We want a battery toy for the gift shelf: a rabbit in a hooded top and high sneakers that dances on a table, strums a guitar, plays tunes and flashes coloured lights in the guitar's neck. It's for children from three up, indoors, sold through discount shops. It has to be cheap, so every extra piece and every minute on the line counts. We plan on 200,000 a year.

Standing still it must fit a gift box 280 mm high, 175 wide and 130 deep inside, and weigh under 420 g with its batteries. It runs on ordinary AA cells that can only be reached with a tool, and one set should last 5 hours of play. I'd like each leg to step about 90 times a minute, with the body swaying and both arms moving, and it mustn't fall over on a level table. Children will hold a foot or force an arm while it's running; it has to survive that and carry on dancing. For ASTM F963 the ears and the guitar must take a 67 N pull for 10 seconds. Moving gaps near the legs mustn't let in a 5 mm rod, because of small fingers.

We're a plastic toy maker with our own moulding shop. The toolroom likes plain two-part tools and will only add side movements where there's no way round them. The people on the line have screwdrivers, glue and soldering irons, but nobody has time to adjust a mechanism by feel, so it has to go together right the first time.

# The design

**What the dance asks of the drive**

The legs and arms must move together, cheaply, and survive being held. I allow 0.3 kg above the legs. If all of it rests on one crank with a 3 mm throw, that is 3 N × 3 mm = 9 mN m. The arms add about 3 mN m, so the cranks need about 12 mN m at 90 rpm.

A motor for each movement would need more switching and could not keep the steps in time. One 130-size motor does everything. At 0.6 mN m, through 48:1 at an estimated 65%, it gives 0.6 × 48 × 0.65 = 18.7 mN m. A worm would save wheels, but at about 35% it would leave only 10 mN m. I use three spur stages, 10:30, 10:40 and 10:40, module 0.5. A loaded motor speed of about 4,300 rpm gives 90 rpm at the cranks.

**Keeping the soles flat**

The simplest leg has one crank and one fixed guide pin. With the pin 21.9 mm from the crank, a 3 mm rise would tip the leg by asin(3/21.9) = 7.9°, and the toy would rock on its toes and heels. Instead, the last pinion drives two equal wheels on two parallel camshafts 21.9 mm apart. Each leg has a round bore on one eccentric and a short slot on the other, so it moves in a circle and stays upright.

The legs are opposite in phase and 52 mm apart. A 6 mm height difference rolls the body 6.6°. Free ankle pins let both soles stay down, with stops at 9°; with bearing play, an estimated 8.5° of that is used at most. Even with the centre of mass at 120 mm, the lean moves it only 14 mm sideways, while the free ankles that carry it stand 26 mm from the centre.

**A foot that is held**

The stalled motor could put an estimated 17 to 27 mN m into the second wheel. A spring clutch after that wheel lets go first. Its spring presses four 30° ridges together at 4 mm radius with about 3 N. With a friction of 0.2, 3 × 4 × tan(30° + 11.3°) = 10.5 mN m, and friction on the driving pins and on the collar behind the pinion raises it to about 12.5. That is near 50 mN m at the camshafts. The clutch sits before the shared pinion, so both camshafts stay in step after a slip.

**Arms from the same legs**

A peg at the top of each leg rocks a slotted lever at the shoulder, 21.6 mm from peg to axis at mid-swing. The 3 mm throw swings each arm 8° each way without another gear. The lever's eye is a ring spring with two noses in notches of the sleeve. A forced arm slips at an estimated 0.15 to 0.22 N m, and wings stop it 2° beyond its normal swing. Further turns of the cams push it back into its notches.

**Where the cells go**

Two cells give too little voltage for blue lamps as they run down; four in a stack need 58 mm, more than the 54.5 mm torso. Three give 4.5 V. Upright, they and their contacts would need 55.6 mm, again too tall. They lie across the back, three high, in a bay 55.6 mm wide. There their 69 g also balances the arms and guitar in front.

The door hooks behind a sill and has one captive M2.5 screw in a brass insert. Lips at the contacts keep a reversed cell's flat end off the plus plate.

**Shells and running pieces**

The visible shells are injection-moulded ABS, mostly with walls of 1.3 to 2 mm. At this volume the tools pay for themselves, and moulded colours avoid painting whole pieces. Hood, torso, hips, sleeves and gloves split into halves that mostly open straight. Slides remain where shapes cross the pull: in the rear torso, the palms, the legs and the shoe uppers.

The legs are clear polycarbonate with 9 × 12 mm stems. Cams, levers and most gears are acetal; the compound gear and clutch pinion are PA6, so each mesh pairs acetal with PA6. Gear shafts and ankle pins are headed 2 mm steel wire. The camshafts are 3 mm with a flat, so cams and wheels fit one way only.

**Holding ears and guitar**

Each ear has a six-sided peg and a 15 mm flange trapped between the hood halves. A straight pull gives 67 N over 77 mm² = 0.9 MPa in the peg. A sideways pull at the tip is worse: 67 N × 59 mm = 4 N m. If the ear's foot takes none of it, a peg 10.4 mm across corners would see up to 55 MPa, and ABS stands only about 45 MPa briefly. The peg is therefore 12.4 mm across corners: 4 N m / 122 mm³ = 33 MPa. The same pull levers on the flange with an estimated 300 N, so the flange is 2.4 mm thick.

The guitar is harder. The left hand grips it 69 mm from the pickup, so 67 N there makes 4.6 N m. The wrist is a hollow hexagon, 15 mm across corners, with a section modulus of about 177 mm³: 26 MPa. At the body's far end, 103 mm from the grip, the same pull makes 6.9 N m and 39 MPa. Its 11 mm tenon is glued into the sleeve's end wall and two bulkheads. A spigot behind the guitar's neck is glued and screwed into the palm. Clear tinted ABS lets the lamps through, and the neck is thinned to 1 mm over each.

**Leads and electronics**

The main board and speaker sit in the back of the hood, where the sockets can be reached last. The supply has a three-way plug and the loads have two-way plugs, so power cannot enter a load's socket. The lamp lead passes through the hollow left shoulder, with its slack in the sleeve. A slide switch in the back of the hips cuts the positive lead. A fuse on the main board would leave the supply leads unguarded, and a chafed one could short the cells and burn. So a resettable strap fuse is soldered straight onto the plus contact's lug, ahead of every lead. It holds 0.7 A, above the 0.5 A drawn while the clutch slips, and trips at 1.5 A. It gets hot then, so it stands clear of the plastic. On the main board, a diode is to guard against reversed cells.

**Building and opening it**

Clutch, motor and gears are built up first. Setting pins through the right gearbox half time the two cam wheels, so nobody judges phase by eye. The right leg goes on before the gearbox closes; the left leg, shoes and arms follow. The whole mechanism is laid into the rear torso, and stubs hold the arms until hips and torso close around it. The guitar follows, then the rear hood, plugs, ears and the front hood with its face. Screws reopen torso, hips, hood and shoes; the guitar and both arms are glued and are not repairable.

**Check against the brief**

- Box: met, about 253 high, 156 wide and 114 deep, against 280, 175 and 130.
- Mass under 420 g: met on estimate, 320 to 370 g with cells; to be weighed.
- AA cells behind a tool: met, the door's M2.5 screw needs a screwdriver.
- Five hours: to be tested. It needs 0.3 A × 5 h = 1.5 Ah from each cell.
- Ninety steps a minute with sway and moving arms: the torque suffices by calculation on fresh cells, 18.7 mN m against about 12. The speed isn't shown: the 4,300 rpm is assumed, and must be worked out from the motor's curve, behind the diode and as the cells run down.
- Tunes and coloured lights: not shown. The model has the speaker and two boards with only their sockets; chip, diodes, transistors and lamps must still be chosen and drawn.
- Stable on a level table: to be tested dancing. The static sum leaves 12 mm sideways before a foot lifts.
- Held foot or arm: to be tested. Grease could move the clutch's slip between about 9 and 17 mN m, and at 17 a weak motor would stall instead, so the grease and the motor's least stall torque must be specified to keep the slip below it. What the arms' wings and their seats stand is still to be calculated.
- 67 N on the ears: to be tested. A straight pull is light work for the peg, and a sideways one at the tip gives it 33 MPa, below the roughly 45 MPa ABS stands briefly, but without the notch at its sharp root. That root needs a radius, and the sum must be redone with it. The flange, the hood's collars and the glued seam are unproved.
- 67 N on the guitar: missed on the estimate. One corner of the grip is estimated at 53 MPa, above the roughly 45 MPa ABS stands briefly, and the gearbox's shoulder stub is another weak place. The grip needs thicker walls; the stub already fills the sleeve's hollow pivot, so stub, pivot and the pivot's seat in the torso must grow together. All, the wrist too, must be worked out to stay well below 45 MPa, even with the pull at the body's far end; they cost plastic and cooling time. First mouldings must be pulled before release.
- 5 mm rod: missed in two places. Ribs on the legs keep the hip slots to about 4 mm, but the gap between shoe and hips opens to about 5.7 mm and closes to 1.1, and the slot in the shoe's top opens to about 5.4 mm beside the leg when the ankle is at its stop. The cams' throw must shrink, the hips reach lower and the ankle stops close in until both gaps stay under 5 mm; body and arms then swing a little less.
- Cheap: not costed. One motor and mostly two-plate tools help; 29 tapping screws and several glued joints are the price of simple halves. Pieces, tools and line minutes must be costed before release.
- 200,000 a year, assembly without adjustment: keyed shafts, setting pins and press fixtures provide for it; to be tried on the line.

The model below doesn't have the changes to the guitar, the leg gaps and the roots of the ears' pegs yet, nor the electronics on its boards, and each of these holds up its release.

design.py (build123d, millimetres) builds the pieces and their assembly, and ends with product, the parts list, where each made piece names the folder of its shop programs. Its other words: bodies: what moves as one, the first standing still; joins: how the copies of a body hold; joints: a tree, each at 0 in the pose drawn; holds_by: the pair that keeps a setting, or hand, or load; flexible: thin and springy; stops: copies that meet at the end of a range; loops: pins that close a linkage; couples: gears, screws, belts and cables; cables: drawn only; order: each copy with the way it comes from, and how far; show: about six seconds of the product at work; along: threaded on before the wire is fixed; yearly: how many are made in a year; spec: the ratings, loads, sizes and flows of such a product; drives: what moves each axis; tools: tool points with their payload. Part 1 of 3:

FILE: design.py
"""Dancing one motor steps both legs and rocks both arms; a chip plays tunes and flashes the guitar's neck."""

import math
from bisect import bisect
from functools import cache
from itertools import accumulate

from build123d import *


# Left and right are the rabbit's own: it looks toward -y and its left hand is at +x.
FACING = Location(Plane.XZ)  # head, trunk, gloves and guitar are drawn in front view, with Z toward the front
ACROSS = Location(Plane.YZ)  # the drive is drawn in side view, with Z along its shafts
FRONT, REAR = 1, -1
LEFT, RIGHT = 1, -1

# Mouldings and their screws
WALL, RIB, PLAY = 1.6, 1.2, 0.1
DRAFT, DEEP_DRAFT, CROWNING = 1, 0.6, 2
SCREW_D, SCREW_LONG, SCREW_SHORT, WASHER_HEAD_D = 2.3, 8, 5, 7
PILOT_D, CLEAR_D, BOSS_D, WELL_D, WELL_BORE, SEAT, SPIGOT = 1.85, 2.5, 4.6, 7.5, 4.9, 1.6, 1
DOWEL_D, DOWEL_LENGTH, SOCKET_D, DOWEL_SLOT = 1.8, 2.5, 4, 0.6  # a slot is so much longer than wide
LEAD_IN, SHUT_OFF, WINDOW_DRAFT = 0.3, 5, 3  # steel shuts on steel at these angles to the pull
CORNER_R, ROOT_R = WALL / 2, WALL / 4  # inside corners: between walls, and at the roots of ribs and bosses

# Hood. Rows: height, half width, depth to the front, depth to the rear, fullness
HOOD = ((115.6, 26, 23.5, 23.5, 2.1), (118, 33, 30, 30, 2.1), (123, 40.8, 37, 37, 2.1), (131.5, 46, 41.5, 41.5, 2.1), (142, 47.5, 42.5, 42.5, 2.1),
        (154, 45.6, 41, 41, 2.1), (167, 40.2, 36.5, 36.5, 2.1), (180, 31, 28.5, 28.5, 2), (189.5, 20, 18.5, 18.5, 2))
CROWN, FACE_WALL = (0, 196), 1.3
HOOD_SCREWS, HOOD_MEET = ((-39, 133), (39, 133), (0, 187)), 8
NECK, NECK_FLANGE = (22, 19, 19, 2), 1.6  # half width, depths, fullness; oval, so that the head can't turn
FACE_OUTLINE = ((0, 124.5), (13, 124.9), (25, 127), (32.3, 131.7), (34.6, 140), (33.3, 149.5), (29, 161), (21, 172), (11, 177.8), (0, 179.3))
FACE_SINK, FACE_RIM = 0.6, 1.3
FACE_EDGE_R = 0.3  # the hood's edge about the face is broken
FACE_GATE_NOTCH = (4.4, 3.1, 2.5)  # room for the vestige of the face's gate: width, depth, height over the seat
FACE_SEAT, FACE_WINDOW, FACE_SCREWS = 23, (153, 41), ((-23, 142), (23, 142))
EYE_AT, EYE_R, EYE_RISE = (13.5, 153.5), 16, 1.1
NOSE_AT, NOSE_SIZE = (0, 145, 41), (4.5, 3, 3)
MUZZLE_AT, MUZZLE_R = (3.9, 140, 35), 8
SPEAKER_D, SPEAKER_RIM, SPEAKER_MAGNET, SPEAKER_AT, SPEAKER_SEAT = 27, 2.5, (14, 6), (0, 150), 33.5
SPEAKER_SCREW_R, GRILLE_D, GRILLE_PITCH = 15.7, 2, 4.6

# Ears. Rows: left edge, right edge, thickness to the front and to the rear, fullness
EAR_ROWS = {RIGHT: (((-23.4, 191.2), (-9.4, 196.8), 6.7, 6.7, 2), ((-28.5, 199), (-10.8, 203), 7, 7, 2), ((-34, 211), (-8.5, 211.5), 7.6, 7.6, 2.1),
                    ((-36.3, 226), (-1.5, 223), 9, 9, 2.2), ((-33.8, 240), (1.8, 237), 9, 9, 2.2), ((-27, 249.5), (-3.5, 248.5), 6, 6, 2.1)),
            LEFT: (((6.6, 197.2), (19.6, 192.9), 6.4, 6.4, 2), ((8.3, 205), (21.3, 198.7), 6.8, 6.8, 2), ((11.5, 217.5), (28.5, 202), 7.4, 7.4, 2.1),
                   ((19, 229), (39, 204), 8.5, 8.5, 2.2), ((30.5, 233.8), (46.2, 210), 8.2, 8.2, 2.2), ((40, 232), (48.6, 218), 5.2, 5.2, 2.1))}
EAR_TIP = {RIGHT: (-15, 253), LEFT: (46.2, 226.8)}
EAR_HOLLOW = {RIGHT: ((-16.2, 196.8), (-15.3, 203), (-14.4, 211), (-11.2, 220), (-9.2, 229), (-10.8, 235.2), (-15.5, 237.4), (-21, 235.2), (-24.8, 228.5), (-26, 217.5), (-23.5, 205.5), (-19, 197.3)),
              LEFT: ((15.5, 197.5), (18.6, 201.6), (24, 205.8), (31, 209.8), (33, 214.6), (29.5, 218), (23.7, 216.8), (18, 211.5), (14, 204), (13, 198.2))}
EAR_WALL, EAR_HOLLOW_DEPTH, EAR_HOLLOW_EDGE = 2, 0.9, 0.9
EAR_COLLAR, EAR_PEG_R, EAR_PEG_BORE, EAR_FLANGE_D, EAR_FLANGE = (16.4, 20.4, 5.7), 6.2, 5.4, 15, 2.4  # collar: top, foot, height
EAR_DOWELS = {RIGHT: ((-24, 242), (-7, 236)), LEFT: ((28, 226), (40, 214))}

# Trunk. Rows as for the hood
FULL = (2.3, 3)
TORSO = ((61, 41.3, 33.3, 39, FULL), (70, 42.2, 34, 39.5, FULL), (82, 41, 33, 39, FULL), (98, 37, 29.5, 36.5, FULL), (109, 32.4, 25.5, 32, FULL), (115.5, 27.6, 22.6, 27, FULL))
HIPS = ((60.9, 40.2, 32.3, 38, FULL), (53, 37.2, 30, 35.2, (2.3, 2.8)), (46, 29.8, 24.6, 28.3, (2.2, 2.5)), (41, 17.5, 14.8, 16.8, (2.1, 2.2)))
CROTCH, HIP_WALL = (0, 38.8), 1.4
HEM_Z, SHOULDER_TOP = TORSO[0][0], TORSO[-1][0]
WAIST, WAIST_PLAY, WAIST_FLANGE = (37.8, 29.8, 35.5, FULL), 0.25, 1.2  # the opening in the hem
WAIST_TOP = HEM_Z + 2 * WALL + 3 * PLAY  # the top of the hips' flange
HEM_SEAM_Z, SEAM_WIDTH, SEAM_DEPTH = 67.5, 0.8, 0.3
DRAWSTRING, STRING_WIDTH, STRING_END, RELIEF = ((17.5, 113.5), (23, 91), (23.7, 88)), 1.6, 3.4, 0.6
POCKET_SEAM = ((-22, 76.5), (0, 72.5), (22, 76.5))
TORSO_SCREWS, TORSO_MEET = ((-34.5, 70), (34.5, 70), (-13, 111.2), (13, 111.2)), 8
HIP_SCREWS, HIP_MEET = ((-15.5, 52.9), (15.5, 52.9)), 15
CRADLE_X, FIN_REACH, FIN_HEIGHT = 14, 3.5, 8  # the gearbox's nest
GATE_X, GATE_RELIEF = 24.1, (3.4, 0.6, 1.8)  # room under the hood for the vestiges of its gates: width, depth, reach
TORSO_ROOT_R, TORSO_ROOTS = 0.35, ((37, 88, 15), (37, 86.5, 15), (38, 71, 19), (38, 63, 18))  # where both faces of a shelf, a lower well and the hem meet the rear wall
END_PLAY, WEB_EDGE, WIRE_NOTCH = 0.4, 3, (29.3, 1.8, 4)  # the webs beside the cams; notch: place, width, depth
SLOT_PLAY, SLOT_WALL_TOPS = 0.6, (47, 56)  # the legs' slots in the hips, and their inner and outer wall

# Battery bay for three AA cells (IEC LR6) and switch
CELL_D, CELL_LENGTH, CELL_PITCH, SUPPLY_VOLTS = 14.3, 50.3, 14.6, 4.5
BAY_BACK, BAY_FLOOR, BAY_MOUTH, BAY_HALF, BAY_LEDGE = 24, 25.5, 42, 27.8, 0.8
BAY_LOW = HEM_Z + 2.2
BAY_HIGH = BAY_LOW + 3 * CELL_PITCH + 0.1
CELL_Z = [BAY_LOW + 7.35 + k * CELL_PITCH for k in range(3)]
CELL_Y = BAY_FLOOR + CELL_D / 2 + PLAY
DOOR_SEAT, DOOR_SCREW_Z, DOOR_EAR, DOOR_SINK, DOOR_GAP = BAY_MOUTH - WALL, 111, 9, 2, 0.3
DOOR_TAB_X, DOOR_TAB, DOOR_LIP, SILL = 14, (9, 1.6, 3.2), 2, (44, 3.6, 4)  # tab and sill: width, thickness, reach below the bay
DOOR_TAB_Y = BAY_MOUTH - DOOR_LIP - PLAY - DOOR_TAB[1]
DOOR_THREAD, DOOR_PITCH, DOOR_NECK, DOOR_HEAD, DOOR_WASHER, INSERT = 2.5, 0.45, (1.8, 2.6), (5, 2.1), (5, 2, 0.5), (3.5, 4)  # the washer's bore is under the thread's size
INSERT_Y = DOOR_SEAT - DOOR_SINK - DOOR_WASHER[2]
STRIP, CONTACT_SIZE, CONTACT_R, LUG_WIDTH, LUG_FOLD, LUG_ANGLE, LUG_SLOT, END_LUG_AT = 0.3, 12, 1, 3, 3, 45, 0.4, -3.5
RAIL_HEIGHT, RAIL_LIP, RAIL_GRIP, POLE_MARK = 9, 0.75, 1.3, (4, 1, 18)  # the lips stand 0.85 proud of the plates, less than a cell's pip; mark: size, stroke, place
LUG_NECK = BAY_FLOOR - BAY_BACK - 2 * PLAY
CELL_SPRING_WIRE, CELL_SPRING_D, CELL_SPRING_COILS, CELL_SPRING_FREE = 0.45, 4.8, 4, 8.2  # 3 N on the shortest cell, 4.5 N on the longest
CELL_SPRING_FITTED = 2 * (BAY_HALF - STRIP) - CELL_LENGTH
SINGLE_CONTACTS = ((RIGHT, CELL_Z[0]), (LEFT, CELL_Z[2]))  # minus, plus
DOUBLE_CONTACTS = ((LEFT, CELL_Z[0] + CELL_PITCH / 2), (RIGHT, CELL_Z[1] + CELL_PITCH / 2))
FUSE, FUSE_TAB, FUSE_LAP = (8, 5, 1), (3, 2.5), 2  # body: length, width, thickness; tabs: width, length; lap on the plus contact's lug
SWITCH_Z, SWITCH_Y, SWITCH_HOLES, SWITCH_PLATE, SWITCH_BODY, SWITCH_KNOB, SWITCH_TRAVEL = 55.3, 28.5, 15, (19.6, 5.7, 0.5), (10.5, 5.7, 5), (3, 10), 3
SWITCH_HOLE_D, SWITCH_SCREW_D, SWITCH_PILOT_D, KNOB_PLAY = 2.2, 2, 1.6, 0.5

# Main board, in the back of the hood, with upright Molex PicoBlade sockets
BOARD_SIZE, BOARD_Z, BOARD_Y, BOARD_HOLES = (38, 21, 1.2), 133, 25, 30
PLUG_PITCH, SOCKET_SIZE, SOCKET_OFFSET, PLUG_TONGUE, PLUG_GRIP, PLUG_LOCK = 1.25, (4.25, 3.2, 4.2), 0.45, (3.3, 2.2, 3), 1.5, 0.04  # with two ways
LOAD_WAYS, SUPPLY_WAYS = 2, 3  # the supply's plug fits no other socket; its middle way is empty
SOCKETS = {"supply": ((-15.5, -6.7), -90), "motor": ((-15.5, 6.8), -90), "speaker": ((0, 7), 180), "lamps": ((15.5, 6.8), 90)}  # between the end pins, and turn

# Drive: a 130 motor, three spur stages (48 to 1), a slip clutch and two camshafts
MODULE, SHIFT, BACKLASH, PRESSURE_ANGLE = 0.5, 0.3, 0.1, 20
PINION_TEETH, FIRST_TEETH, WHEEL_TEETH = 10, 30, 40
FIRST_SPAN, WHEEL_SPAN = (MODULE * (PINION_TEETH + teeth) / 2 for teeth in (FIRST_TEETH, WHEEL_TEETH))
CAM_Z, CAM_SPREAD = 69.5, 28.8  # at this angle below the clutch shaft both cam wheels mesh in the same phase
CAM_Y = WHEEL_SPAN * math.cos(math.radians(CAM_SPREAD))
CLUTCH_Z = CAM_Z + WHEEL_SPAN * math.sin(math.radians(CAM_SPREAD))
FIRST_Z = CLUTCH_Z + WHEEL_SPAN
MOTOR_Z = FIRST_Z + FIRST_SPAN
BOX_HALF, BOX_WALL, BOX_ROOM_R, BOX_BEARING, BOX_DRAFT = 20, 1.5, 10.9, 15, 0.8
BOX_IN, BOX_R = BOX_HALF - BOX_WALL, BOX_ROOM_R + BOX_WALL
MOTOR_CAN, MOTOR_NOSE, MOTOR_TAIL, MOTOR_SHAFT, MOTOR_TAG_Y = (20, 15, 25), (6, 1.6), (10, 2), 9.5, 7.2
MOTOR_X = MOTOR_CAN[2] - BOX_IN
BOX_SCREWS = ((6, CAM_Z - BOX_R - 2.9), (-14.6, CAM_Z + BOX_R + 2.9), (0, MOTOR_Z + 12))
SHAFT_D, SHAFT_LENGTH, SHAFT_CHAMFER = 2, 35, 0.2
CAMSHAFT_D, CAMSHAFT_FLAT, CAMSHAFT_GRIP = 3, 2.5, 0.06  # a D-shaft: cams and wheels go on one way only
KNURL_FIT_D, RUN_D, SHAFT_END_PLAY = 1.98, 2.15, {RIGHT: 0.2, LEFT: 0.6}  # bores: tight on a knurl, running
GEAR_FACE, GEAR_WEB, HUB_D = 3, 1.6, 5
GEAR_GATE_R, GEAR_GATE_PAD = 3.4, 1.6  # the compound gear's gate lies beside its hub, clear of the bearing
CLUTCH_X, CLUTCH_D, CLUTCH_FLANGE, CLUTCH_PINION_FACE = 7, 11, 1.5, 7.5
RIDGE_R, RIDGE_RAMP, RIDGE_HEIGHT, RIDGE_LAND, RIDGE_LENGTH, GROOVE_LENGTH = 4, 30, 0.6, 0.4, 2, 3.2
DOG_D, DOG_THICK, DOG_PIN_D, DOG_PIN_R, DOG_HUB, SPRING_PILOT = 15.5, 1.8, 2.2, 6.3, 4, (4.2, 1.5)
FIRST_PINION_FACE, MOTOR_PINION_X, MOTOR_PINION_FACE = 4.6, 10, 5
SPRING_WIRE, SPRING_D, SPRING_COILS, SPRING_FITTED, SPRING_FREE, COLLAR_D, COLLAR_LENGTH = 0.4, 5.4, 5, 7, 13.5, 4, 4  # 3 N with the dog lifted
DOG_X = CLUTCH_X - SPRING_FITTED - DOG_THICK
PINION_X = DOG_X - CLUTCH_FLANGE - CLUTCH_PINION_FACE
CAM_WHEEL_X, TIMING_R = PINION_X + (CLUTCH_PINION_FACE - GEAR_FACE) / 2, 6
THROW, CAM_D, CAM_JOURNAL_D, CAM_FLANGE_D, CAM_FLANGE, CAM_FIT, LEG_FIT = 3, 13, 6, 16, 1.2, 0.2, 0.3
LEG_SIDE_PLAY, LEG_THICK, LEG_RIM = 0.15, 3.25, (2.7, 4)  # the play lets a leg tilt by 1 degree; the rim lies beside and above the cams
LEG_IN = BOX_HALF + LEG_SIDE_PLAY
LEG_OUT = LEG_IN + LEG_THICK
CAM_START, CAM_END, CAM_FLOOR = BOX_HALF - 3.2, LEG_OUT + LEG_SIDE_PLAY + CAM_FLANGE, 1
CAM_SIDE_PLAY = 0.3  # between each eccentric and the gearbox; it takes up the scatter in the headed camshaft's length
CAM_IN = BOX_HALF + CAM_SIDE_PLAY

# Legs and shoes. Shoe rows: place along the shoe, half width, height, unused, fullness
STANCE, STEM_WIDTH, STEM_DEPTH = 26, 9, 12
GUARD_X, GUARD_REACH, GUARD_Z = (25.3, 29.9), 4, (39, 41.5, 52.5, 54)  # the ribs before and behind each leg
ANKLE_Z, ANKLE_ROLL, ANKLE_PIN, ANKLE_LUG, PUNCH_D = 20, 9, 20, 3, 3.2
UPPER = ((-23, 19.8, 26.4, 0, 2.9), (-16, 19.7, 30.4, 0, 3.6), (-8, 19.5, 33.2, 0, 4.3), (4, 19.3, 34.4, 0, 4.5), (16, 18, 35.8, 0, 4.3), (23, 11.2, 27.5, 0, 3.2))
TOE_CAP = ((-23.1, 21.2, 21.3, 0, 2.45), (-32, 20.4, 19, 0, 2.35), (-41.5, 14.4, 12, 0, 2.2))
HEEL, TOE = (0, 25.5), (0, -46.5)
SOLE_LOW, SOLE_TOP, WELT_TOE, WELT_HEEL, WELT_STEP, WELT_GAP = 1, 2.6, 8.5, 13, (-16, -4), 0.3
SHOE_WALL, SOLE_EDGE_R, WELT_EDGE_R, CAP_OVERLAP = 1.4, 0.8, 0.5, 1.4  # the toe cap stands on the welt
SHOE_TONGUE, LACES, LACE = (17, -15.8, -8), (-17.8, -20.8), (24, 1.8)
TONGUE_RIDGES, TONGUE_RIDGE, PANEL_SEAM = (-9.8, -11.9, -14), (10, 1, 0.4), (14.5, -13.5)  # the side panels' seams: beside the laces, and down to the welt
SHOE_SCREWS = ((-12, 0, 23), (12, 0, 23), (0, -31, 16))  # place and height of the joint
CAP_GATE_NOTCH = (5, 3.4, 8)  # room in the upper's front wall for the vestige of the toe cap's gate: width, depth, height
PAD, PAD_R, PAD_Y = (22, 7, 1.5), 3, (-39, 20)

# Arms. Sleeve rows in plan: left edge, right edge, height above and below the seam, fullness
SHOULDER_Z, SHOULDER_X, SHOULDER_R = 100, 30.2, 11.3
SLEEVE_ROWS = {RIGHT: (((-SHOULDER_X, -SHOULDER_R), (-SHOULDER_X, SHOULDER_R), SHOULDER_R, SHOULDER_R, 2), ((-39.3, -11), (-41.5, 9.6), 9.3, 11.3, 2), ((-44.5, -14.5), (-53.5, 1.5), 6.8, 12.3, 2),
                       ((-47.5, -21), (-62.5, -13), 6.3, 12.3, 2), ((-51.6, -30), (-70.2, -29), 8.4, 11, 2), ((-53.2, -40), (-72.4, -40), 9.7, 9.7, 2)),
               LEFT: (((SHOULDER_X, SHOULDER_R), (SHOULDER_X, -SHOULDER_R), SHOULDER_R, SHOULDER_R, 2), ((41, 10), (35.6, -11.1), 10.8, 10.5, 2), ((52, 5), (38.3, -12.8), 9.8, 12.2, 2),
                      ((57.3, -6), (39.1, -16), 9, 15.6, 2), ((58.6, -21), (39, -23), 9.3, 15.3, 2), ((58.8, -33.5), (38.8, -33.5), 10, 11.5, 2))}
ARM_DROOP = {RIGHT: 10, LEFT: 0}
SLEEVE_SCREW, SLEEVE_MEET = {RIGHT: (-60.8, -31.5), LEFT: (48.5, -17.5)}, -1.5  # close behind the wrist
TRUNNION_D, TRUNNION_BORE, TRUNNION_FLANGE_D, SADDLE_X, SADDLE_Z, SHELF = 11, 6, 18, 29.1, (86.8, 113), 1
JOURNAL_D, JOURNAL_BORE, STUB_PLAY, STUB_SLOT = 15, 9, 0.3, 2.4  # the lever's seat on the trunnion, and the gearbox's stub in it
LEVER_X, LEVER_THICK, LEVER_EYE, LEVER_RING, LEVER_END, PEG_D = 23.9, 2.5, 18.6, 1.2, 6.4, 3
DETENT_DEPTH, DETENT_RAMP, DETENT_NOSE, DETENT_GRIP = 0.45, 30, (1.8, 0.3), 0.04  # nose: width and land
LEVER_ANGLE, PEG_REACH = 40, 19.5  # from straight down, and shoulder to peg, with the cams level
LEVER_TURN = {LEFT: LEVER_ANGLE - 90, RIGHT: 270 - LEVER_ANGLE}
PEG_Y = PEG_REACH * math.sin(math.radians(LEVER_ANGLE)) + THROW
PEG_Z = SHOULDER_Z - PEG_REACH * math.cos(math.radians(LEVER_ANGLE))
LEVER_ARM = math.hypot(PEG_Y, SHOULDER_Z - PEG_Z)
ARM_SWING = math.degrees(math.asin(THROW / LEVER_ARM))
ARM_MIDDLE = math.degrees(math.atan2(PEG_Y, SHOULDER_Z - PEG_Z)) - LEVER_ANGLE
WING_R, WING_NOTCH, WING_SPARE = 11, 8, 2  # the shoulder's stops, and the degrees by which they lie beyond the swing

# Gloves, about the wrist. Fingers: root, tip, radius; they are straight
GLOVE_WALL, CUFF_R, CUFF_WAIST, CUFF_LENGTH = 1.4, 9.5, 8.3, 7.5
WRIST_KEY_R, WRIST_LENGTH, WRIST_BORE, WRIST_FLANGE_D = {RIGHT: 6.2, LEFT: 7.5}, {RIGHT: 3.4, LEFT: 11}, {RIGHT: 7.8, LEFT: 9.4}, {RIGHT: 14.2, LEFT: 15.6}
GLOVE_DEPTH = {RIGHT: 25.6, LEFT: 22.4}
PALM = {RIGHT: ((2, 1.8), 12.5, 5.2), LEFT: ((0, 0), 11.5, 5.5)}  # centre, radius, height
HEEL_RINGS = {RIGHT: ((0.45, 10.9, -5.5), (0.1, 9.9, -11.5)), LEFT: ()}  # share of the palm's offset, radius, height; hollow, so that it passes the guitar by 3
FINGERS = {RIGHT: (((4.5, 10), (20.3, 13.4), 4.3), ((5, 6.4), (18.8, -2.2), 4.9), ((2, 0), (13.5, -9), 4.7), ((-2, 0), (6.6, -13.5), 4.4)),
           LEFT: (((-4.5, -4.5), (-12.5, 4.8), 4.1), ((-1, 0), (-5.8, 10.8), 4.4), ((5.2, 1), (2.8, 14.2), 4.8))}
LEFT_THUMB, GRIP_SKIRT = ((3, 9.6), (12.5, 13.9), 3.8), {RIGHT: 0, LEFT: 2.2}
GLOVE_DOWELS = {RIGHT: ((17, 12.7), (5.3, -11.5)), LEFT: ((-4.5, -3.2), (5.4, 1.2))}

# Guitar, along its neck from the neck's root
GUITAR_AT, GUITAR_SLOPE, GUITAR_HALF, GUITAR_WALL, NECK_WALL = (2.5, -50, 89.5), 24, 5, 1.4, 2.1
GUITAR_EDGE = ((0, 0), (1.3, 0.05), (2.6, 0.2), (3.8, 0.6), (4.6, 1.3), (GUITAR_HALF, 2.3))  # height and inset of the body's round edge
GUITAR_OUTLINE = ((0, 0.5), (3, 5.5), (5.8, 11), (9.3, 15.3), (6.3, 19.5), (-3, 20.6), (-14.5, 18), (-25, 20), (-36, 24.3), (-44.8, 23), (-51, 16.7), (-55.2, 8), (-56.3, -1), (-54, -12.5),
                  (-47.5, -20.3), (-39.5, -22.2), (-28.5, -19.3), (-15, -17.8), (-3, -21), (2.8, -18.8), (1.3, -14.5), (-3.3, -10.8), (-2.3, -4))
NECK_OUTLINE, NECK_HEIGHT = ((-11, -6.8), (68, -4.9), (68, 4.9), (-11, 6.8)), {FRONT: 5.6, REAR: 4}
HEAD_OUTLINE, HEAD_HEIGHT = ((63, -5.6), (67.5, -8), (84, -7.4), (85, -3.6), (87.3, 0), (85, 3.6), (84, 7.4), (67.5, 8), (63, 5.6)), {FRONT: 5.9, REAR: 3.4}
TUNER_BAR, TUNER_PEGS, TUNER_PEG_R = (70, 81.5, 9.6, 1.4), ((70, 74.5, 79), 2.5), 1.6
STRING_COUNT, STRING_PITCH, STRING_SPAN, FRET = 4, 2, (-9.3, 62), (8.5, 9.4)
GUARD_OUTLINE = ((-6, 7.5), (-4.7, 11.2), (-6, 13.8), (-14, 12.6), (-25.4, 12.6), (-36.5, 16.8), (-40.6, 16.3), (-40, 8), (-42.6, -3.9), (-47.3, -14.5), (-45.3, -18.3), (-34.2, -16.2),
                 (-21.5, -13.8), (-12, -16.4), (-9, -16), (-11.5, -9.5), (-9, 0))
GUARD_THICK, KNOBS, KNOB_D, KNOB_HEIGHT, PICKUP, PICKUP_AT = 1.1, ((-36.5, -9.7), (-27.3, -9.2), (-18.1, -8.7)), 5.6, 2.6, (7.2, 11, 1.5), (-21.7, 1)
GUITAR_DOWELS = ((-46, 2), (-8, 14), (75, 0))  # the first sets the halves to each other, the others lie in slots that point at it
GRIP_SCREW, GRIP_SOCKET, GRIP_WINDOW, GLUE_GAP = -3.8, 2.4, (5.4, 4.2), 0.05  # across the neck, from the wrist's axis; the window passes a plug
LED_BOARD, LED_BOARD_AT, LED_POSTS, LED_PLACES, LED_TAB = (62, 5.6, 1), 26, (-2, 54), (3, 14, 25, 36), (5.8, 9.3)
LED_KEEPER_BORE = 2.4  # the tubes that keep the board down pass its posts freely
LOBE_RIB_AT, LOBE_GUSSET = -4.3, ((14.5, -4.4), (8.4, -8.2))  # the gusset's corners, from the grip and from the neck's middle
LAMP_WINDOW_D, LAMP_WINDOW_WALL = 4, 1  # the neck is thinned over each lamp
WIRE_D = 0.8

ARM = {hand: Pos(0, 0, SHOULDER_Z) * Rot(ARM_DROOP[hand], 0, 0) for hand in (LEFT, RIGHT)}
WRIST = {hand: (Vector(*rows[-1][0]) + Vector(*rows[-1][1])) / 2 for hand, rows in SLEEVE_ROWS.items()}
GLOVE = {hand: ARM[hand] * Pos(WRIST[hand]) * Pos(0, -GLOVE_DEPTH[hand] - PLAY, 0) * FACING for hand in (LEFT, RIGHT)}
GUITAR = Pos(GUITAR_AT) * FACING * Rot(0, 0, GUITAR_SLOPE)
GUITAR_IN_GLOVE = GLOVE[LEFT].inverse() * GUITAR
GRIP = GUITAR_IN_GLOVE.inverse().position  # the middle of the left glove's seam, on the guitar
GUITAR_SCREW, LED_SOCKET = (GRIP.X, GRIP.Y + GRIP_SCREW), (GRIP.X, GRIP.Y + GRIP_SOCKET)


# ---------------------------------------------------------------- shapes that many pieces share


def lean(length, angle=DRAFT):
    return abs(length) * math.tan(math.radians(angle))


def block(x0, x1, y0, y1, z0, z1):
    return Solid.make_box(abs(x1 - x0), abs(y1 - y0), abs(z1 - z0), Plane((min(x0, x1), min(y0, y1), min(z0, z1))))


def slab(side, level=0):
    """All that lies on one side of a parting plane."""
    return block(-150, 150, -150, 300, level, level + side * 80)


def peg(at, z0, z1, d, draft=0.0):
    """A round along Z, d across at z0, that widens toward z1 by its draft."""
    plane, length = Plane((*at[:2], z0), z_dir=(0, 0, z1 - z0)), abs(z1 - z0)
    return Solid.make_cone(d / 2, d / 2 + lean(length, draft), length, plane) if draft else Solid.make_cylinder(d / 2, length, plane)


def mouth(at, z, way, d):
    """The lead-in chamfer of a hole that starts at z and runs along way."""
    return peg(at, z + way * LEAD_IN, z - way * LEAD_IN, d, 45)


def disc(z0, z1, d0, d1=None):
    """A flange for a mould that parts along its axis: both faces are slightly crowned."""
    r0, r1, way = d0 / 2, (d1 or d0) / 2, math.copysign(1, z1 - z0)
    corners = [(0, 0, z0), (r0, 0, z0 + way * lean(r0, CROWNING)), (r1, 0, z1 - way * lean(r1, CROWNING)), (0, 0, z1)]
    return Solid.revolve(Face(Wire.make_polygon(corners)), 360, Axis.Z)


def capsule(a, b, radius):
    """A finger or bar with round ends, lying in the parting plane."""
    length = math.dist(a, b)
    with BuildPart() as body:
        with BuildSketch():
            with Locations((length / 2, 0)):
                SlotCenterToCenter(length, 2 * radius)
            split(bisect_by=Plane.XZ)
        revolve(axis=Axis.X)
    return Pos(*a) * Rot(0, 0, math.degrees(math.atan2(b[1] - a[1], b[0] - a[0]))) * body.solid()


def pad(at, size, z0, z1, radius=0.0, draft=DRAFT):
    """A rectangle of that size at z0, that widens toward z1 by its draft."""
    grow = lean(z1 - z0, draft)
    wires = []
    for z, g in ((z0, 0), (z1, grow)):
        wire = Wire.make_rect(size[0] + 2 * g, size[1] + 2 * g)
        wires.append(Pos(*at[:2], z) * (wire.fillet_2d(radius + g, wire.vertices()) if radius else wire))
    return Solid.make_loft(wires, ruled=True)


def key(sides, radius, z0, z1, turn=0):
    """A regular prism along Z with a corner on X."""
    corners = [Vector(radius, 0, z0).rotate(Axis.Z, turn + 360 * k / sides) for k in range(sides)]
    return Solid.extrude(Face(Wire.make_polygon(corners)), (0, 0, z1 - z0))


def loop(outline, z, grow=0.0):
    """A closed curve through anticlockwise points, moved outward by grow; z is one height, or one for each point."""
    points, heights = [Vector(*p) for p in outline], z if isinstance(z, list) else [z] * len(outline)
    after, before = points[1:] + points[:1], points[-1:] + points[:-1]
    ways = [((p - a).normalized() + (b - p).normalized()).normalized() for a, p, b in zip(before, points, after)]
    run = [0, *accumulate((b - p).length for p, b in zip(points, after))]
    return Wire([Edge.make_spline([p + Vector(w.Y * grow, -w.X * grow, h) for p, w, h in zip(points, ways, heights)], periodic=True, parameters=run)])


def prism(outline, z0, z1, grow=0.0, draft=0.0):
    """A curved outline at z0, that widens toward z1 by its draft."""
    return Solid.make_loft([loop(outline, z0, grow), loop(outline, z1, grow + lean(z1 - z0, draft))], ruled=True)


def in_front(body, at):
    """The point and the normal of a body's front above a place."""
    return max(body.find_intersection_points(Axis((*at, 0), (0, 0, 1))), key=lambda hit: hit[0].Z)


def edges_at(body, *points):
    """The edge that lies nearest to each point."""
    return [min(body.edges(), key=lambda edge: edge.distance_to(point)) for point in points]


def rounded(body, side, radius):
    """The body with a round edge about its flat end on that side."""
    return body.fillet(radius, body.faces().filter_by(Plane.XY).sort_by(Axis.Z)[-(side > 0)].edges())


def mirrored(half):
    """The whole outline from its right half, given from bottom to top."""
    return (*half, *((-x, y) for x, y in half[-2:0:-1]))


@cache
def arch(fullness):
    """13 evenly spaced points (across, up) of a unit arch: 2 is an ellipse, 4 is nearly square."""
    fine = [(math.copysign(abs(math.cos(t)) ** (2 / fullness), math.cos(t)), abs(math.sin(t)) ** (2 / fullness)) for t in (k * math.pi / 600 for k in range(601))]
    run = [0, *accumulate(math.dist(a, b) for a, b in zip(fine, fine[1:]))]
    spots = [(bisect(run, s := run[-1] * k / 12) - 1, s) for k in range(1, 12)]
    return [(1, 0), *(tuple(a + (b - a) * (s - run[i]) / (run[i + 1] - run[i]) for a, b in zip(fine[i], fine[i + 1])) for i, s in spots), (-1, 0)]


def arch_wire(left, right, top, fullness):
    """A drafted arch from left over top to right, closed along the parting plane."""
    middle, half = (left + right) / 2, (left - right) / 2
    rise, unit = top - middle, arch(round(fullness, 3))
    slope = min(lean(rise.length, 1.5) / half.length, 0.2)
    points = [middle + half * (a * (1 - slope * b)) + rise * b for a, b in unit]
    ways = [(rise * way - half * slope) * unit[1][1] for way in (1, -1)]
    return Wire([Edge.make_spline(points, ways, parameters=list(range(13)), scale=False), Edge.make_line(right, left)])


def on_side(value, side):
    return value[side < 0] if isinstance(value, tuple) else value


@cache
def skin(rows, side, wall=0.0, tip=None, ends=(0, 0)):
    """Half of a sculpted body on one side of its parting plane, wall inside its surface; an inner one reaches just past that plane.
    tip closes the last row round; ends move the first and the last face inward, or outward if negative."""
    if not isinstance(rows[0][0], tuple):
        way = math.copysign(1, rows[1][0] - rows[0][0])
        rows = [((-way * r[1], r[0]), (way * r[1], r[0]), *r[2:]) for r in rows]
    normal, full = Vector(0, 0, 1), [on_side(r[4], side) for r in rows]
    left, right = ([Vector(*r[k]) for r in rows] for k in (0, 1))
    top = [(a + b) / 2 + normal * side * on_side(r[2:4], side) for a, b, r in zip(left, right, rows)]
    rails = [left, right, top]
    if tip:
        rails = [rail + [Vector(*tip)] + back[::-1] for rail, back in zip(rails, (right, left, [Vector(p.X, p.Y, -p.Z) for p in top]))]
    run = [0, *accumulate(sum((rail[k + 1] - rail[k]).length for rail in rails) / 3 for k in range(len(rails[0]) - 1))]
    curves = [Edge.make_spline(rail, parameters=run).geom_adaptor() for rail in rails]
    length, count, sections = run[len(rows)] - 0.6 if tip else run[-1], 16 if tip else 10, []
    for k in range(count + 1):
        s = length * k / count
        points, ways = [Vector(c.Value(s)) for c in curves], [Vector(c.DN(s, 1)).normalized() for c in curves]
        across = (points[0] - points[1]).normalized()
        inward = [ways[0].cross(normal), normal.cross(ways[1]), across.cross(ways[2]).normalized() * side]
        moved = [p + n * wall for p, n in zip(points, inward)]
        if k == 0 or k == count and not tip:
            along, inset = across.cross(normal), ends[0] if k == 0 else -ends[1]
            moved = [m + w * ((inset - (m - p).dot(along)) / w.dot(along)) for p, m, w in zip(points, moved, ways)]
            moved[2] += ways[2] * (lean(moved[2].Z, DEEP_DRAFT) / ways[2].dot(along) * (-1 if k else 1))
        if wall > 0:
            moved[:2] = [m - normal * side * 0.3 for m in moved[:2]]
        i = min(bisect(run, s), len(full) - 1)
        share = min((s - run[i - 1]) / (run[i] - run[i - 1]), 1)
        sections.append(arch_wire(*moved, full[i - 1] + (full[i] - full[i - 1]) * share))
    return Solid.make_loft(sections)


def hoop(size, side, y0, y1, grow=0.0, past=0.0):
    """Half of an upright oval collar; as a cutter it reaches past the parting plane."""
    half, depth = size[0] + grow, on_side(size[1:3], side) + grow
    ends = ((y0, y0 + lean(depth, DEEP_DRAFT)), (y1, y1 - lean(depth, DEEP_DRAFT)))
    return Solid.make_loft([arch_wire(Vector(-half, y, -side * past), Vector(half, y, -side * past), Vector(0, top, side * depth), on_side(size[3], side)) for y, top in ends], ruled=True)


def within(features, body, side):
    """Ribs and bosses, trimmed where they run into the wall of a half shell."""
    outside = slab(side) - body
    return [feature - outside for feature in features]


def pilot(at, tip, way, depth, d=PILOT_D):
    return [peg(at, tip - way * 0.1, tip + way * depth, d, -DEEP_DRAFT), mouth(at, tip, way, d)]


def boss(at, tip, way, length=30, bore=PILOT_D):
    """A screw boss that stands from its wall against way, and ends at tip."""
    return peg(at, tip, tip + way * length, BOSS_D, DEEP_DRAFT).cut(*pilot(at, tip, way, length + 1, bore))


def well(at, meet, way, length=60):
    """The tube that sinks a screw's head; its end takes the tip of the boss."""
    return peg(at, meet - way * SPIGOT, meet + way * length, WELL_D, DEEP_DRAFT)


def well_bores(at, meet, way, length=62):
    return [peg(at, meet + way * SEAT, meet + way * length, WELL_BORE, DEEP_DRAFT), peg(at, meet - way, meet + way * (SEAT + 1), CLEAR_D),
            peg(at, meet, meet - way * (SPIGOT + 1), BOSS_D + PLAY, 8)]


def dowel(at, side, root=12):
    """A locating pin on a shouldered post."""
    return peg(at, 0, side * root, DOWEL_D + 1, DRAFT) + peg(at, -side * DOWEL_LENGTH, side, DOWEL_D - 0.2, 2)


def socket(at, side, root=12, bore=DOWEL_D + PLAY):
    """The tube that takes a locating pin; it is cored down to the wall."""
    return peg(at, 0, side * root, SOCKET_D, DRAFT) - peg(at, -side, side * (root + 1), bore, -DRAFT)


# ---------------------------------------------------------------- head


def hood(side, wall=0.0, floor=0.0):
    return skin(HOOD, side, wall, CROWN, (floor, 0))


def hood_middle(side):
    return hood(side, WALL / 2, WALL / 2)


def ear_root(hand):
    """Z runs up the ear's peg, X lies in the seam."""
    left, right = (Vector(*p) for p in EAR_ROWS[hand][0][:2])
    return Location(Plane((left + right) / 2, x_dir=right - left, z_dir=Vector(0, 0, 1).cross(right - left)))


def ear_collar(hand):
    top, foot, height = EAR_COLLAR
    return ear_root(hand) * disc(-height, 0, foot, top)


def ear_seat(hand, side):
    """The flat inside the hood on which the ear's flange bears."""
    height = EAR_COLLAR[2]
    return ear_root(hand) * Rot(90, 0, 0) * pad((0, -height / 2), (EAR_FLANGE_D + 1, height), 0, side * 25, draft=DEEP_DRAFT)


def hood_openings(side):
    neck = hoop(NECK, side, HOOD[0][0] - 2, HOOD[0][0] + 3, PLAY, past=0.3)
    return [neck, *(ear_root(hand) * key(6, EAR_PEG_R + PLAY, -7, 2) for hand in (LEFT, RIGHT))]


def hood_shell(side):
    with BuildPart() as shell:
        add(hood(side))
        add([ear_collar(hand) & slab(side) for hand in (LEFT, RIGHT)])
        add(hood(side, WALL, WALL), mode=Mode.SUBTRACT)
        add(within([ear_seat(hand, side) for hand in (LEFT, RIGHT)], hood_middle(side), side))
        add(hood_openings(side), mode=Mode.SUBTRACT)
    return shell.part


def face_prism(z0, grow, draft):
    return prism(mirrored(FACE_OUTLINE), z0, 50, grow, draft)


def face_gate_notch():
    *size, height = FACE_GATE_NOTCH
    return pad((0, FACE_OUTLINE[-1][1] + 0.5), size, FACE_SEAT - WALL - 0.4, FACE_SEAT + height, draft=-SHUT_OFF)


def make_hood_front():
    with BuildPart() as front:
        add(hood_shell(FRONT))
        tub = face_prism(FACE_SEAT - WALL, WALL, DRAFT)
        add(within([rounded(tub, REAR, CORNER_R + WALL), *(boss(at, HOOD_MEET, FRONT) for at in HOOD_SCREWS)], hood_middle(FRONT), FRONT))
        root = front.edges(Select.NEW).sort_by(SortBy.LENGTH)[-1]
        add(rounded(face_prism(FACE_SEAT, 0, DRAFT), REAR, CORNER_R), mode=Mode.SUBTRACT)
        add(face_prism(FACE_SEAT, FACE_RIM, 0) - hood(FRONT, FACE_SINK - 0.15, 1), mode=Mode.SUBTRACT)  # the stepped edge round the face
        with BuildSketch(Plane.XY.offset(FACE_SEAT)):
            with Locations((0, FACE_WINDOW[0])):
                Circle(FACE_WINDOW[1] / 2)
            with Locations(*FACE_SCREWS):
                Circle(CLEAR_D / 2)
        extrude(amount=-WALL, mode=Mode.SUBTRACT)
        fillet(edges_at(front.part, root @ 0.5), ROOT_R)
        fillet(front.edges().sort_by(Axis.Z).filter_by(lambda edge: edge.is_closed and edge.length > 100)[-1], FACE_EDGE_R)
        add(face_gate_notch(), mode=Mode.SUBTRACT)
    return front.part


def speaker_screws():
    return [(SPEAKER_AT[0] + way * SPEAKER_SCREW_R, SPEAKER_AT[1]) for way in (-1, 1)]


def board_screws():
    return [(way * BOARD_HOLES / 2, BOARD_Z) for way in (-1, 1)]


def make_hood_rear():
    top = SPEAKER_RIM - SPEAKER_SEAT
    with BuildPart() as seat:
        add(peg(SPEAKER_AT, top, -50, SPEAKER_D + 2 * RIB + 0.3, DRAFT))
        add([peg(at, top, -50, BOSS_D, DRAFT) for at in speaker_screws()])
        add([peg(SPEAKER_AT, -SPEAKER_SEAT, top + 1, SPEAKER_D + 0.2, DRAFT), peg(SPEAKER_AT, -51, top, SPEAKER_D - 2, DRAFT)], mode=Mode.SUBTRACT)
        add([cut for at in speaker_screws() for cut in pilot(at, top, REAR, 25)], mode=Mode.SUBTRACT)
    with BuildPart() as rear:
        add(hood_shell(REAR))
        add(within([seat.part, *(well(at, HOOD_MEET, REAR) for at in HOOD_SCREWS), *(boss(at, -BOARD_Y, REAR) for at in board_screws())], hood_middle(REAR), REAR))
        fillet(rear.edges(Select.NEW), ROOT_R)
        add([bore for at in HOOD_SCREWS for bore in well_bores(at, HOOD_MEET, REAR)], mode=Mode.SUBTRACT)
        with BuildSketch(Plane.XY.offset(-SPEAKER_SEAT)):  # sound holes
            with Locations(SPEAKER_AT):
                Circle(GRILLE_D / 2)
                for ring in (1, 2):
                    with PolarLocations(ring * GRILLE_PITCH, 6 * ring):
                        Circle(GRILLE_D / 2)
        extrude(amount=-15, mode=Mode.SUBTRACT)
    return rear.part


def face_body(wall):
    return hood(FRONT, FACE_SINK + wall, 1) & face_prism(FACE_SEAT - (wall > 0), -PLAY - wall, -DRAFT)


def make_face_mask():
    point, normal = in_front(hood(FRONT, FACE_SINK, 1), EYE_AT)
    eye = point - normal * (EYE_R - EYE_RISE)
    with BuildPart() as eyes:
        with Locations(eye, (-eye.X, eye.Y, eye.Z)):
            Sphere(EYE_R, rotation=(0, 90, 90))
        add(slab(REAR, FACE_SEAT + 5), mode=Mode.SUBTRACT)
    with BuildPart() as nose:
        Sphere(1, rotation=(0, 90, 0))
        scale(by=NOSE_SIZE)
    with BuildPart() as face:
        add(face_body(0))
        add(eyes.part)
        with Locations(MUZZLE_AT, (-MUZZLE_AT[0], *MUZZLE_AT[1:])):
            Sphere(MUZZLE_R, rotation=(0, 90, 90))
        with Locations(NOSE_AT):
            add(nose.part)
        add(face_body(FACE_WALL), mode=Mode.SUBTRACT)
        fillet(face.edges(Select.LAST).filter_by_position(Axis.Z, FACE_SEAT + 1, 50).sort_by(SortBy.LENGTH)[-1], FACE_WALL / 2)
        chamfer(face.faces().sort_by(Axis.Z)[0].outer_wire().edges(), CORNER_R - PLAY)  # this clears the round corner of its seat
        add([boss(at, FACE_SEAT, FRONT) & hood(FRONT, FACE_SINK + WALL / 2, 1) for at in FACE_SCREWS])
    return face.part


def ear(hand, side, wall=0.0, root=0.0):
    return skin(EAR_ROWS[hand], side, wall, EAR_TIP[hand], (root, 0))


def ear_hollow(hand):
    """The shallow dish in the front of an ear, with a sloping edge."""
    outline = EAR_HOLLOW[hand]
    heights = [in_front(ear(hand, FRONT), at)[0].Z for at in outline]
    rings = [(1, -EAR_HOLLOW_EDGE), ([z - 1.3 for z in heights], -EAR_HOLLOW_EDGE), ([z + 1.3 for z in heights], 1.6 * EAR_HOLLOW_EDGE), (14, 2 * EAR_HOLLOW_EDGE)]
    return Solid.make_loft([loop(outline, *ring) for ring in rings], ruled=True) - ear(hand, FRONT, EAR_HOLLOW_DEPTH, -1)


def ear_bore(hand):
    return ear_root(hand) * peg((0, 0), -EAR_COLLAR[2] - 2 * WALL, 2 * EAR_WALL, EAR_PEG_BORE)


def ear_half(hand, side):
    reach = EAR_COLLAR[2] + PLAY
    with BuildPart() as half:
        add(ear(hand, side))
        if side == FRONT:
            add(ear_hollow(hand), mode=Mode.SUBTRACT)
        add(ear(hand, side, EAR_WALL, EAR_WALL), mode=Mode.SUBTRACT)
        plug = key(6, EAR_PEG_R, -reach - 0.5, 1) + disc(-reach + PLAY, -reach + PLAY - EAR_FLANGE, EAR_FLANGE_D)
        add(ear_root(hand) * plug & slab(side))
        add(ear_bore(hand), mode=Mode.SUBTRACT)
        add(within([(dowel if side == FRONT else socket)(at, side) for at in EAR_DOWELS[hand]], ear(hand, side, EAR_WALL - 0.5, 1), side))
    return half.part


def make_right_ear_front():
    return ear_half(RIGHT, FRONT)


def make_right_ear_rear():
    return ear_half(RIGHT, REAR)


def make_left_ear_front():
    return ear_half(LEFT, FRONT)


def make_left_ear_rear():
    return ear_half(LEFT, REAR)


# ---------------------------------------------------------------- trunk


def torso(side, wall=0.0, ends=0.0):
    return skin(TORSO, side, wall, None, (ends, ends))


def torso_middle(side):
    return torso(side, 0.5, 0.2)


def along_x(hand, height):
    """Z runs outward through the side of the trunk."""
    return Location(Plane((0, height, 0), x_dir=(0, 1, 0), z_dir=(hand, 0, 0)))


def shoulder_holes():
    return [along_x(hand, SHOULDER_Z) * peg((0, 0), SADDLE_X, 50, 2 * SHOULDER_R + 1) for hand in (LEFT, RIGHT)]


def neck_top():
    return HOOD[0][0] + WALL + PLAY + NECK_FLANGE


def torso_openings(side):
    return [hoop(WAIST, side, HEM_Z - 2, HEM_Z + 2 * WALL, past=0.3), hoop(NECK, side, SHOULDER_TOP - 3, neck_top() + 2, -WALL, past=0.3)]


def gate_reliefs(side):
    width, depth, reach = GATE_RELIEF
    return [pad((hand * GATE_X, SHOULDER_TOP), (width, 2 * depth), 0, side * reach, draft=-SHUT_OFF) for hand in (LEFT, RIGHT)]


def torso_outside(side):
    with BuildPart() as outside:
        add(torso(side))
        add(block(-50, 50, HEM_SEAM_Z, HEM_SEAM_Z + SEAM_WIDTH, -50, 50) - torso(side, SEAM_DEPTH, 1), mode=Mode.SUBTRACT)
        add([hoop(NECK, side, SHOULDER_TOP - 1, neck_top()), hoop(NECK, side, neck_top() - NECK_FLANGE, neck_top(), NECK_FLANGE)])
        add(gate_reliefs(side), mode=Mode.SUBTRACT)
    return outside.part


def saddles(side):
    """The walls in which the shoulders turn, each braced by a shelf; the sides of their notches stop the sleeves' wings. The rear ones are tapered to lead the arms in."""
    low, high = SADDLE_Z
    bores = [along_x(hand, SHOULDER_Z) * peg((0, 0), 20, 40, TRUNNION_D + 0.25) for hand in (LEFT, RIGHT)]
    cuts = [*bores, pad((0, SHOULDER_Z), (80, WING_NOTCH), 0, side * (WING_R + END_PLAY), draft=-DEEP_DRAFT)]
    if side == REAR:
        cuts += [pad((hand * SADDLE_X + way * WALL, SHOULDER_Z), (WALL - 0.2, 2 * SHOULDER_R), -1.5, 0, draft=17) for hand in (LEFT, RIGHT) for way in (-1, 1)]
    shelves = [pad((hand * (SADDLE_X + 6), low + SHELF / 2), (12, SHELF), 0, side * 36, draft=DEEP_DRAFT) for hand in (LEFT, RIGHT)]
    walls = [pad((hand * SADDLE_X, (low + high) / 2), (WALL, high - low), 0, side * 30, draft=DEEP_DRAFT) + shelf for hand, shelf in zip((LEFT, RIGHT), shelves)]
    corners = [(hand * (SADDLE_X + WALL / 2), low + SHELF, side * 5) for hand in (LEFT, RIGHT)]
    return [wall.fillet(CORNER_R, edges_at(wall, corner)).cut(*cuts) for wall, corner in zip(walls, corners)]


def cam_webs(side, edge, root):
    """Level webs from the lower screws' bosses; their inner edges keep cams and camshafts in."""
    width = TORSO_SCREWS[1][0] - BOSS_D / 2 + 0.6 - CAM_END - END_PLAY
    return [pad((hand * (CAM_END + END_PLAY + lean(root - edge, DEEP_DRAFT) / 2 + width / 2), CAM_Z), (width, RIB), side * edge, side * root, draft=DEEP_DRAFT) for hand in (LEFT, RIGHT)]


def cradle(x, side, low, tip):
    """A rib that takes one round end of the gearbox."""
    high = CAM_Z + BOX_R + 1
    nest = Pos(0, 0, side * CAM_Y) * along_x(LEFT, CAM_Z) * peg((0, 0), -30, 30, 2 * BOX_R + 0.3)
    return pad((x, (low + high) / 2), (RIB, high - low), side * tip, side * (BAY_BACK + 0.5 if side == REAR else 40)) - nest

def make_torso_front():
    with BuildPart() as relief:
        with BuildSketch(Plane.XY.offset(10)):
            for hand in (LEFT, RIGHT):
                top, knot, end = (Vector(hand * x, z) for x, z in DRAWSTRING)
                SlotCenterPoint((top + knot) / 2, knot, STRING_WIDTH)
                SlotCenterPoint((knot + end) / 2, end, STRING_END)
            SlotArc(Edge.make_three_point_arc(*POCKET_SEAM), RIB)
        extrude(amount=30)
        add(torso(FRONT, -RELIEF), mode=Mode.INTERSECT)
    with BuildPart() as front:
        add(torso_outside(FRONT))
        add(relief.part)
        add(torso(FRONT, WALL, WALL), mode=Mode.SUBTRACT)
        add(torso_openings(FRONT) + shoulder_holes(), mode=Mode.SUBTRACT)
        above_hips, fin_side = HEM_Z + 2 * WALL + 1, BOX_WALL + RIB / 2 + 0.2
        ribs = [cradle(x, FRONT, above_hips, CAM_Y + 4) for x in (-CRADLE_X, CRADLE_X)]
        ribs += [pad((x, CAM_Z), (RIB, FIN_HEIGHT), CAM_Y + BOX_R + 0.35, 40) for x in (-fin_side, fin_side)]
        ribs += [pad((x, z + 2.8), (BOSS_D - 0.6, 2.2), TORSO_MEET + SPIGOT + 0.2, 30) for x, z in TORSO_SCREWS[2:]]  # webs from the upper bosses to the roof
        ribs += [pad((hand * (LEVER_X - END_PLAY - RIB / 2), SHOULDER_TOP - 4.5), (RIB, 10), 0, 30, draft=DEEP_DRAFT) for hand in (LEFT, RIGHT)]  # these keep the levers on their journals
        add(within(ribs + cam_webs(FRONT, TORSO_MEET + SPIGOT + 0.2, 30) + saddles(FRONT) + [boss(at, TORSO_MEET, FRONT) for at in TORSO_SCREWS], torso_middle(FRONT), FRONT))
    return front.part


def bay(z0, z1, grow, radius, draft):
    """The battery bay's outline, moved outward by grow."""
    return pad((0, (BAY_LOW + BAY_HIGH) / 2), (2 * (BAY_HALF + grow[0]), BAY_HIGH - BAY_LOW + 2 * grow[1]), -z0, -z1, radius, draft)


def door_outline(z0, z1, gap):
    with BuildPart() as outline:
        with BuildSketch(Plane.XY.offset(-z0)):
            with Locations((0, (BAY_LOW + BAY_HIGH) / 2)):
                RectangleRounded(2 * (BAY_HALF + BAY_LEDGE - gap), BAY_HIGH - BAY_LOW + 0.4 - 2 * gap, 1)
            SlotCenterPoint((0, BAY_HIGH), (0, DOOR_SCREW_Z), DOOR_EAR - 2 * gap)
        extrude(amount=z0 - z1)
    return outline.part


def door_tab_holes(low=HEM_Z - 4):
    return [block(x - DOOR_TAB[0] / 2 - 0.2, x + DOOR_TAB[0] / 2 + 0.2, low, BAY_LOW + 0.2, 0.7 - DOOR_TAB_Y, DOOR_LIP - BAY_MOUTH) for x in (-DOOR_TAB_X, DOOR_TAB_X)]


def contact_rails():
    """Each plate slides down behind two lips. A cell's pip passes between them; its flat end rests on them, so a reversed cell makes no contact."""
    thick, top = LUG_SLOT + RAIL_LIP, -BAY_FLOOR - RAIL_HEIGHT
    plates = [*((hand, z, CONTACT_SIZE) for hand, z in SINGLE_CONTACTS), *((hand, z, CONTACT_SIZE + CELL_PITCH) for hand, z in DOUBLE_CONTACTS)]
    with BuildPart() as rails:
        add([pad((hand * BAY_HALF, (BAY_LOW + BAY_HIGH) / 2), (2 * thick, BAY_HIGH - BAY_LOW + 1), -BAY_FLOOR, top, draft=-DEEP_DRAFT) for hand in (LEFT, RIGHT)])
        for hand, z, width in plates:
            add(pad((hand * (BAY_HALF - LUG_SLOT / 2), z), (LUG_SLOT, width + 2 * PLAY), -BAY_FLOOR, top - 1, draft=DEEP_DRAFT), mode=Mode.SUBTRACT)
            add(pad((hand * (BAY_HALF - thick), z), (2 * RAIL_LIP + LUG_SLOT, width - 2 * RAIL_GRIP), -BAY_FLOOR, top - 1, draft=DEEP_DRAFT), mode=Mode.SUBTRACT)
    return rails.solids()


def pole_marks():
    """Plus and minus, sunk into the floor under each cell."""
    size, stroke, out = POLE_MARK
    with BuildPart() as marks:
        with BuildSketch(Plane.XY.offset(-BAY_FLOOR)):
            with Locations([(way * out, z) for z in CELL_Z for way in (-1, 1)]):
                Rectangle(stroke, size)
            with Locations([((-1) ** k * out, z) for k, z in enumerate(CELL_Z)]):
                Rectangle(size, stroke)
        extrude(amount=SEAM_DEPTH)
    return marks.solids()


def lugs():
    """Where the contacts pass the bay's floor: minus, plus and the two bridges."""
    return [*((hand, z + hand * END_LUG_AT) for hand, z in SINGLE_CONTACTS), *DOUBLE_CONTACTS]


def make_torso_rear():
    side_wall, post, door_screw = BAY_LEDGE + 1.4, INSERT_Y + 0.3, (0, DOOR_SCREW_Z)
    notch_x, notch_width, notch_depth = WIRE_NOTCH
    with BuildPart() as rear:
        add(torso_outside(REAR))
        add(bay(BAY_BACK - 5, BAY_MOUTH, (side_wall + 0.1, WALL + 0.1), 3, -DEEP_DRAFT))
        add(peg(door_screw, -post, -25, 2 * INSERT[0], DEEP_DRAFT))
        add(block(-SILL[0] / 2, SILL[0] / 2, BAY_LOW - SILL[2], BAY_LOW - 1, SILL[1] - BAY_MOUTH, -BAY_MOUTH))  # the sill behind which the door's tabs hook
        add(torso(REAR, WALL, WALL), mode=Mode.SUBTRACT)
        add(torso_openings(REAR) + shoulder_holes(), mode=Mode.SUBTRACT)
        tub = bay(BAY_BACK, BAY_MOUTH, (side_wall - 0.4, WALL - 0.2), 2, DEEP_DRAFT)
        add(within([tub, *saddles(REAR), *cam_webs(REAR, WEB_EDGE, 38), *(well(at, TORSO_MEET, REAR) for at in TORSO_SCREWS)], torso_middle(REAR), REAR))
        add(pad((RIGHT * notch_x, CAM_Z), (notch_width, 3), -WEB_EDGE - notch_depth, 0), mode=Mode.SUBTRACT)  # this holds the switch's wires clear of the cams
        add([cradle(x, REAR, HEM_Z + 1.2, CAM_Y + 5) for x in (-CRADLE_X, CRADLE_X)])
        add([bay(BAY_FLOOR, BAY_MOUTH + 1, (0, 0), 0.5, DEEP_DRAFT), door_outline(DOOR_SEAT, BAY_MOUTH + 1, 0)], mode=Mode.SUBTRACT)
        add(pad((0, BAY_HIGH + 2), (DOOR_EAR, 8), -post, -DOOR_SEAT, draft=0), mode=Mode.SUBTRACT)  # room for the door's sunk ear
        add([pad((0, z + CELL_PITCH / 2), (36, RIB), -BAY_FLOOR - 3, -BAY_FLOOR + 0.5) for z in CELL_Z[:2]])  # ribs between the cells
        add(contact_rails())
        add(pole_marks(), mode=Mode.SUBTRACT)
        add([pad((hand * (BAY_HALF - LUG_SLOT / 2), z), (LUG_SLOT, LUG_WIDTH + 3 * PLAY), -BAY_BACK, -BAY_FLOOR, draft=0) for hand, z in lugs()], mode=Mode.SUBTRACT)
        add([bore for at in TORSO_SCREWS for bore in well_bores(at, TORSO_MEET, REAR)], mode=Mode.SUBTRACT)
        add([peg(door_screw, -post, -INSERT_Y, DOOR_WASHER[0] + 0.2), peg(door_screw, -post, SCREW_LONG - 1.2 - INSERT_Y, INSERT[0]), *door_tab_holes()], mode=Mode.SUBTRACT)
        fillet(edges_at(rear.part, (0, BAY_LOW, -BAY_FLOOR), (0, BAY_HIGH, -BAY_FLOOR)), CORNER_R)
        for hand in (LEFT, RIGHT):
            for x, y, z in TORSO_ROOTS:
                fillet(edges_at(rear.part, (hand * x, y, -z)), TORSO_ROOT_R)
    return rear.part


def make_battery_door():
    width, thick, reach = DOOR_TAB
    at, edge, inner, outer = (0, DOOR_SCREW_Z), BAY_LOW + PLAY, -DOOR_TAB_Y, -DOOR_TAB_Y - thick
    with BuildPart() as door:
        add(door_outline(DOOR_SEAT, BAY_MOUTH, DOOR_GAP))
        with BuildSketch(*(Plane.YZ.offset(x) for x in (-DOOR_TAB_X, DOOR_TAB_X))):  # the tabs, with a gusset that passes the lowest cell
            Polygon((BAY_LOW - reach, inner), (BAY_LOW - reach, outer), (edge, outer), (edge, -DOOR_SEAT), (BAY_LOW + reach, -DOOR_SEAT), (BAY_LOW + 1, inner), align=None)
        extrude(amount=width / 2, both=True)
        add([pad((0, z + CELL_PITCH / 2), (36, RIB), -DOOR_SEAT + 2, -DOOR_SEAT - 0.5) for z in CELL_Z[:2]])
        add(peg(at, -DOOR_SEAT, DOOR_SINK - DOOR_SEAT, DOOR_EAR - 2 * DOOR_GAP))
        add([peg(at, -BAY_MOUTH, DOOR_SINK - BAY_MOUTH, DOOR_HEAD[0] + 0.5), peg(at, -BAY_MOUTH, DOOR_SINK - DOOR_SEAT, DOOR_THREAD + 0.2)], mode=Mode.SUBTRACT)
    return door.part


def hips(side, wall=0.0, top=0.0):
    return skin(HIPS, side, wall, CROTCH, (top, 0))


def hips_middle(side):
    return hips(side, WALL / 2, WALL / 2)


def leg_slot(hand, side):
    """The slot ends in two slits for the leg's ribs, which part the opening before and behind the leg: no gap takes a 5 mm rod."""
    reach, inner = STEM_DEPTH / 2 + THROW + SLOT_PLAY, STANCE - STEM_WIDTH / 2 - 2 * SLOT_PLAY
    slit = RIB / 2 + SLOT_PLAY
    teeth_at = ((inner, GUARD_X[0] - slit), (GUARD_X[0] + slit, GUARD_X[1] - slit))
    slot = pad((hand * STANCE, 46), (STEM_WIDTH + 2 * SLOT_PLAY, 22), side * (reach + GUARD_REACH), -side)
    return slot.cut(*(pad((hand * (a + b) / 2, 46), (b - a - 0.1, 24), side * reach, side * (reach + GUARD_REACH + 1), draft=DEEP_DRAFT) for a, b in teeth_at))


def hip_openings(side):
    return [hoop(WAIST, side, HEM_Z - WALL - 1, HEM_Z + 6, -WAIST_PLAY - RIB, past=0.3), *(leg_slot(hand, side) for hand in (LEFT, RIGHT))]


def hip_shell(side):
    lip_top, beside = HEM_Z + WALL + PLAY, STEM_WIDTH / 2 + SLOT_PLAY + RIB / 2
    slot_walls = [pad((hand * (STANCE + way * beside), top - 10), (WALL, 20), 0, side * 35, draft=DEEP_DRAFT) for hand in (LEFT, RIGHT) for way, top in zip((-1, 1), SLOT_WALL_TOPS)]
    with BuildPart() as shell:
        add(hips(side))
        add([hoop(WAIST, side, HEM_Z - 1.2, lip_top + 1, -WAIST_PLAY), hoop(WAIST, side, lip_top, WAIST_TOP, WAIST_FLANGE)])
        add(hips(side, HIP_WALL, WALL), mode=Mode.SUBTRACT)
        add(within(slot_walls, hips_middle(side), side))
        add(hip_openings(side), mode=Mode.SUBTRACT)
    return shell.part


def make_hip_front():
    with BuildPart() as front:
        add(hip_shell(FRONT))
        add(within([boss(at, HIP_MEET, FRONT) for at in HIP_SCREWS], hips_middle(FRONT), FRONT))
    return front.part


def switch_screws():
    return [(way * SWITCH_HOLES / 2, SWITCH_Z) for way in (-1, 1)]
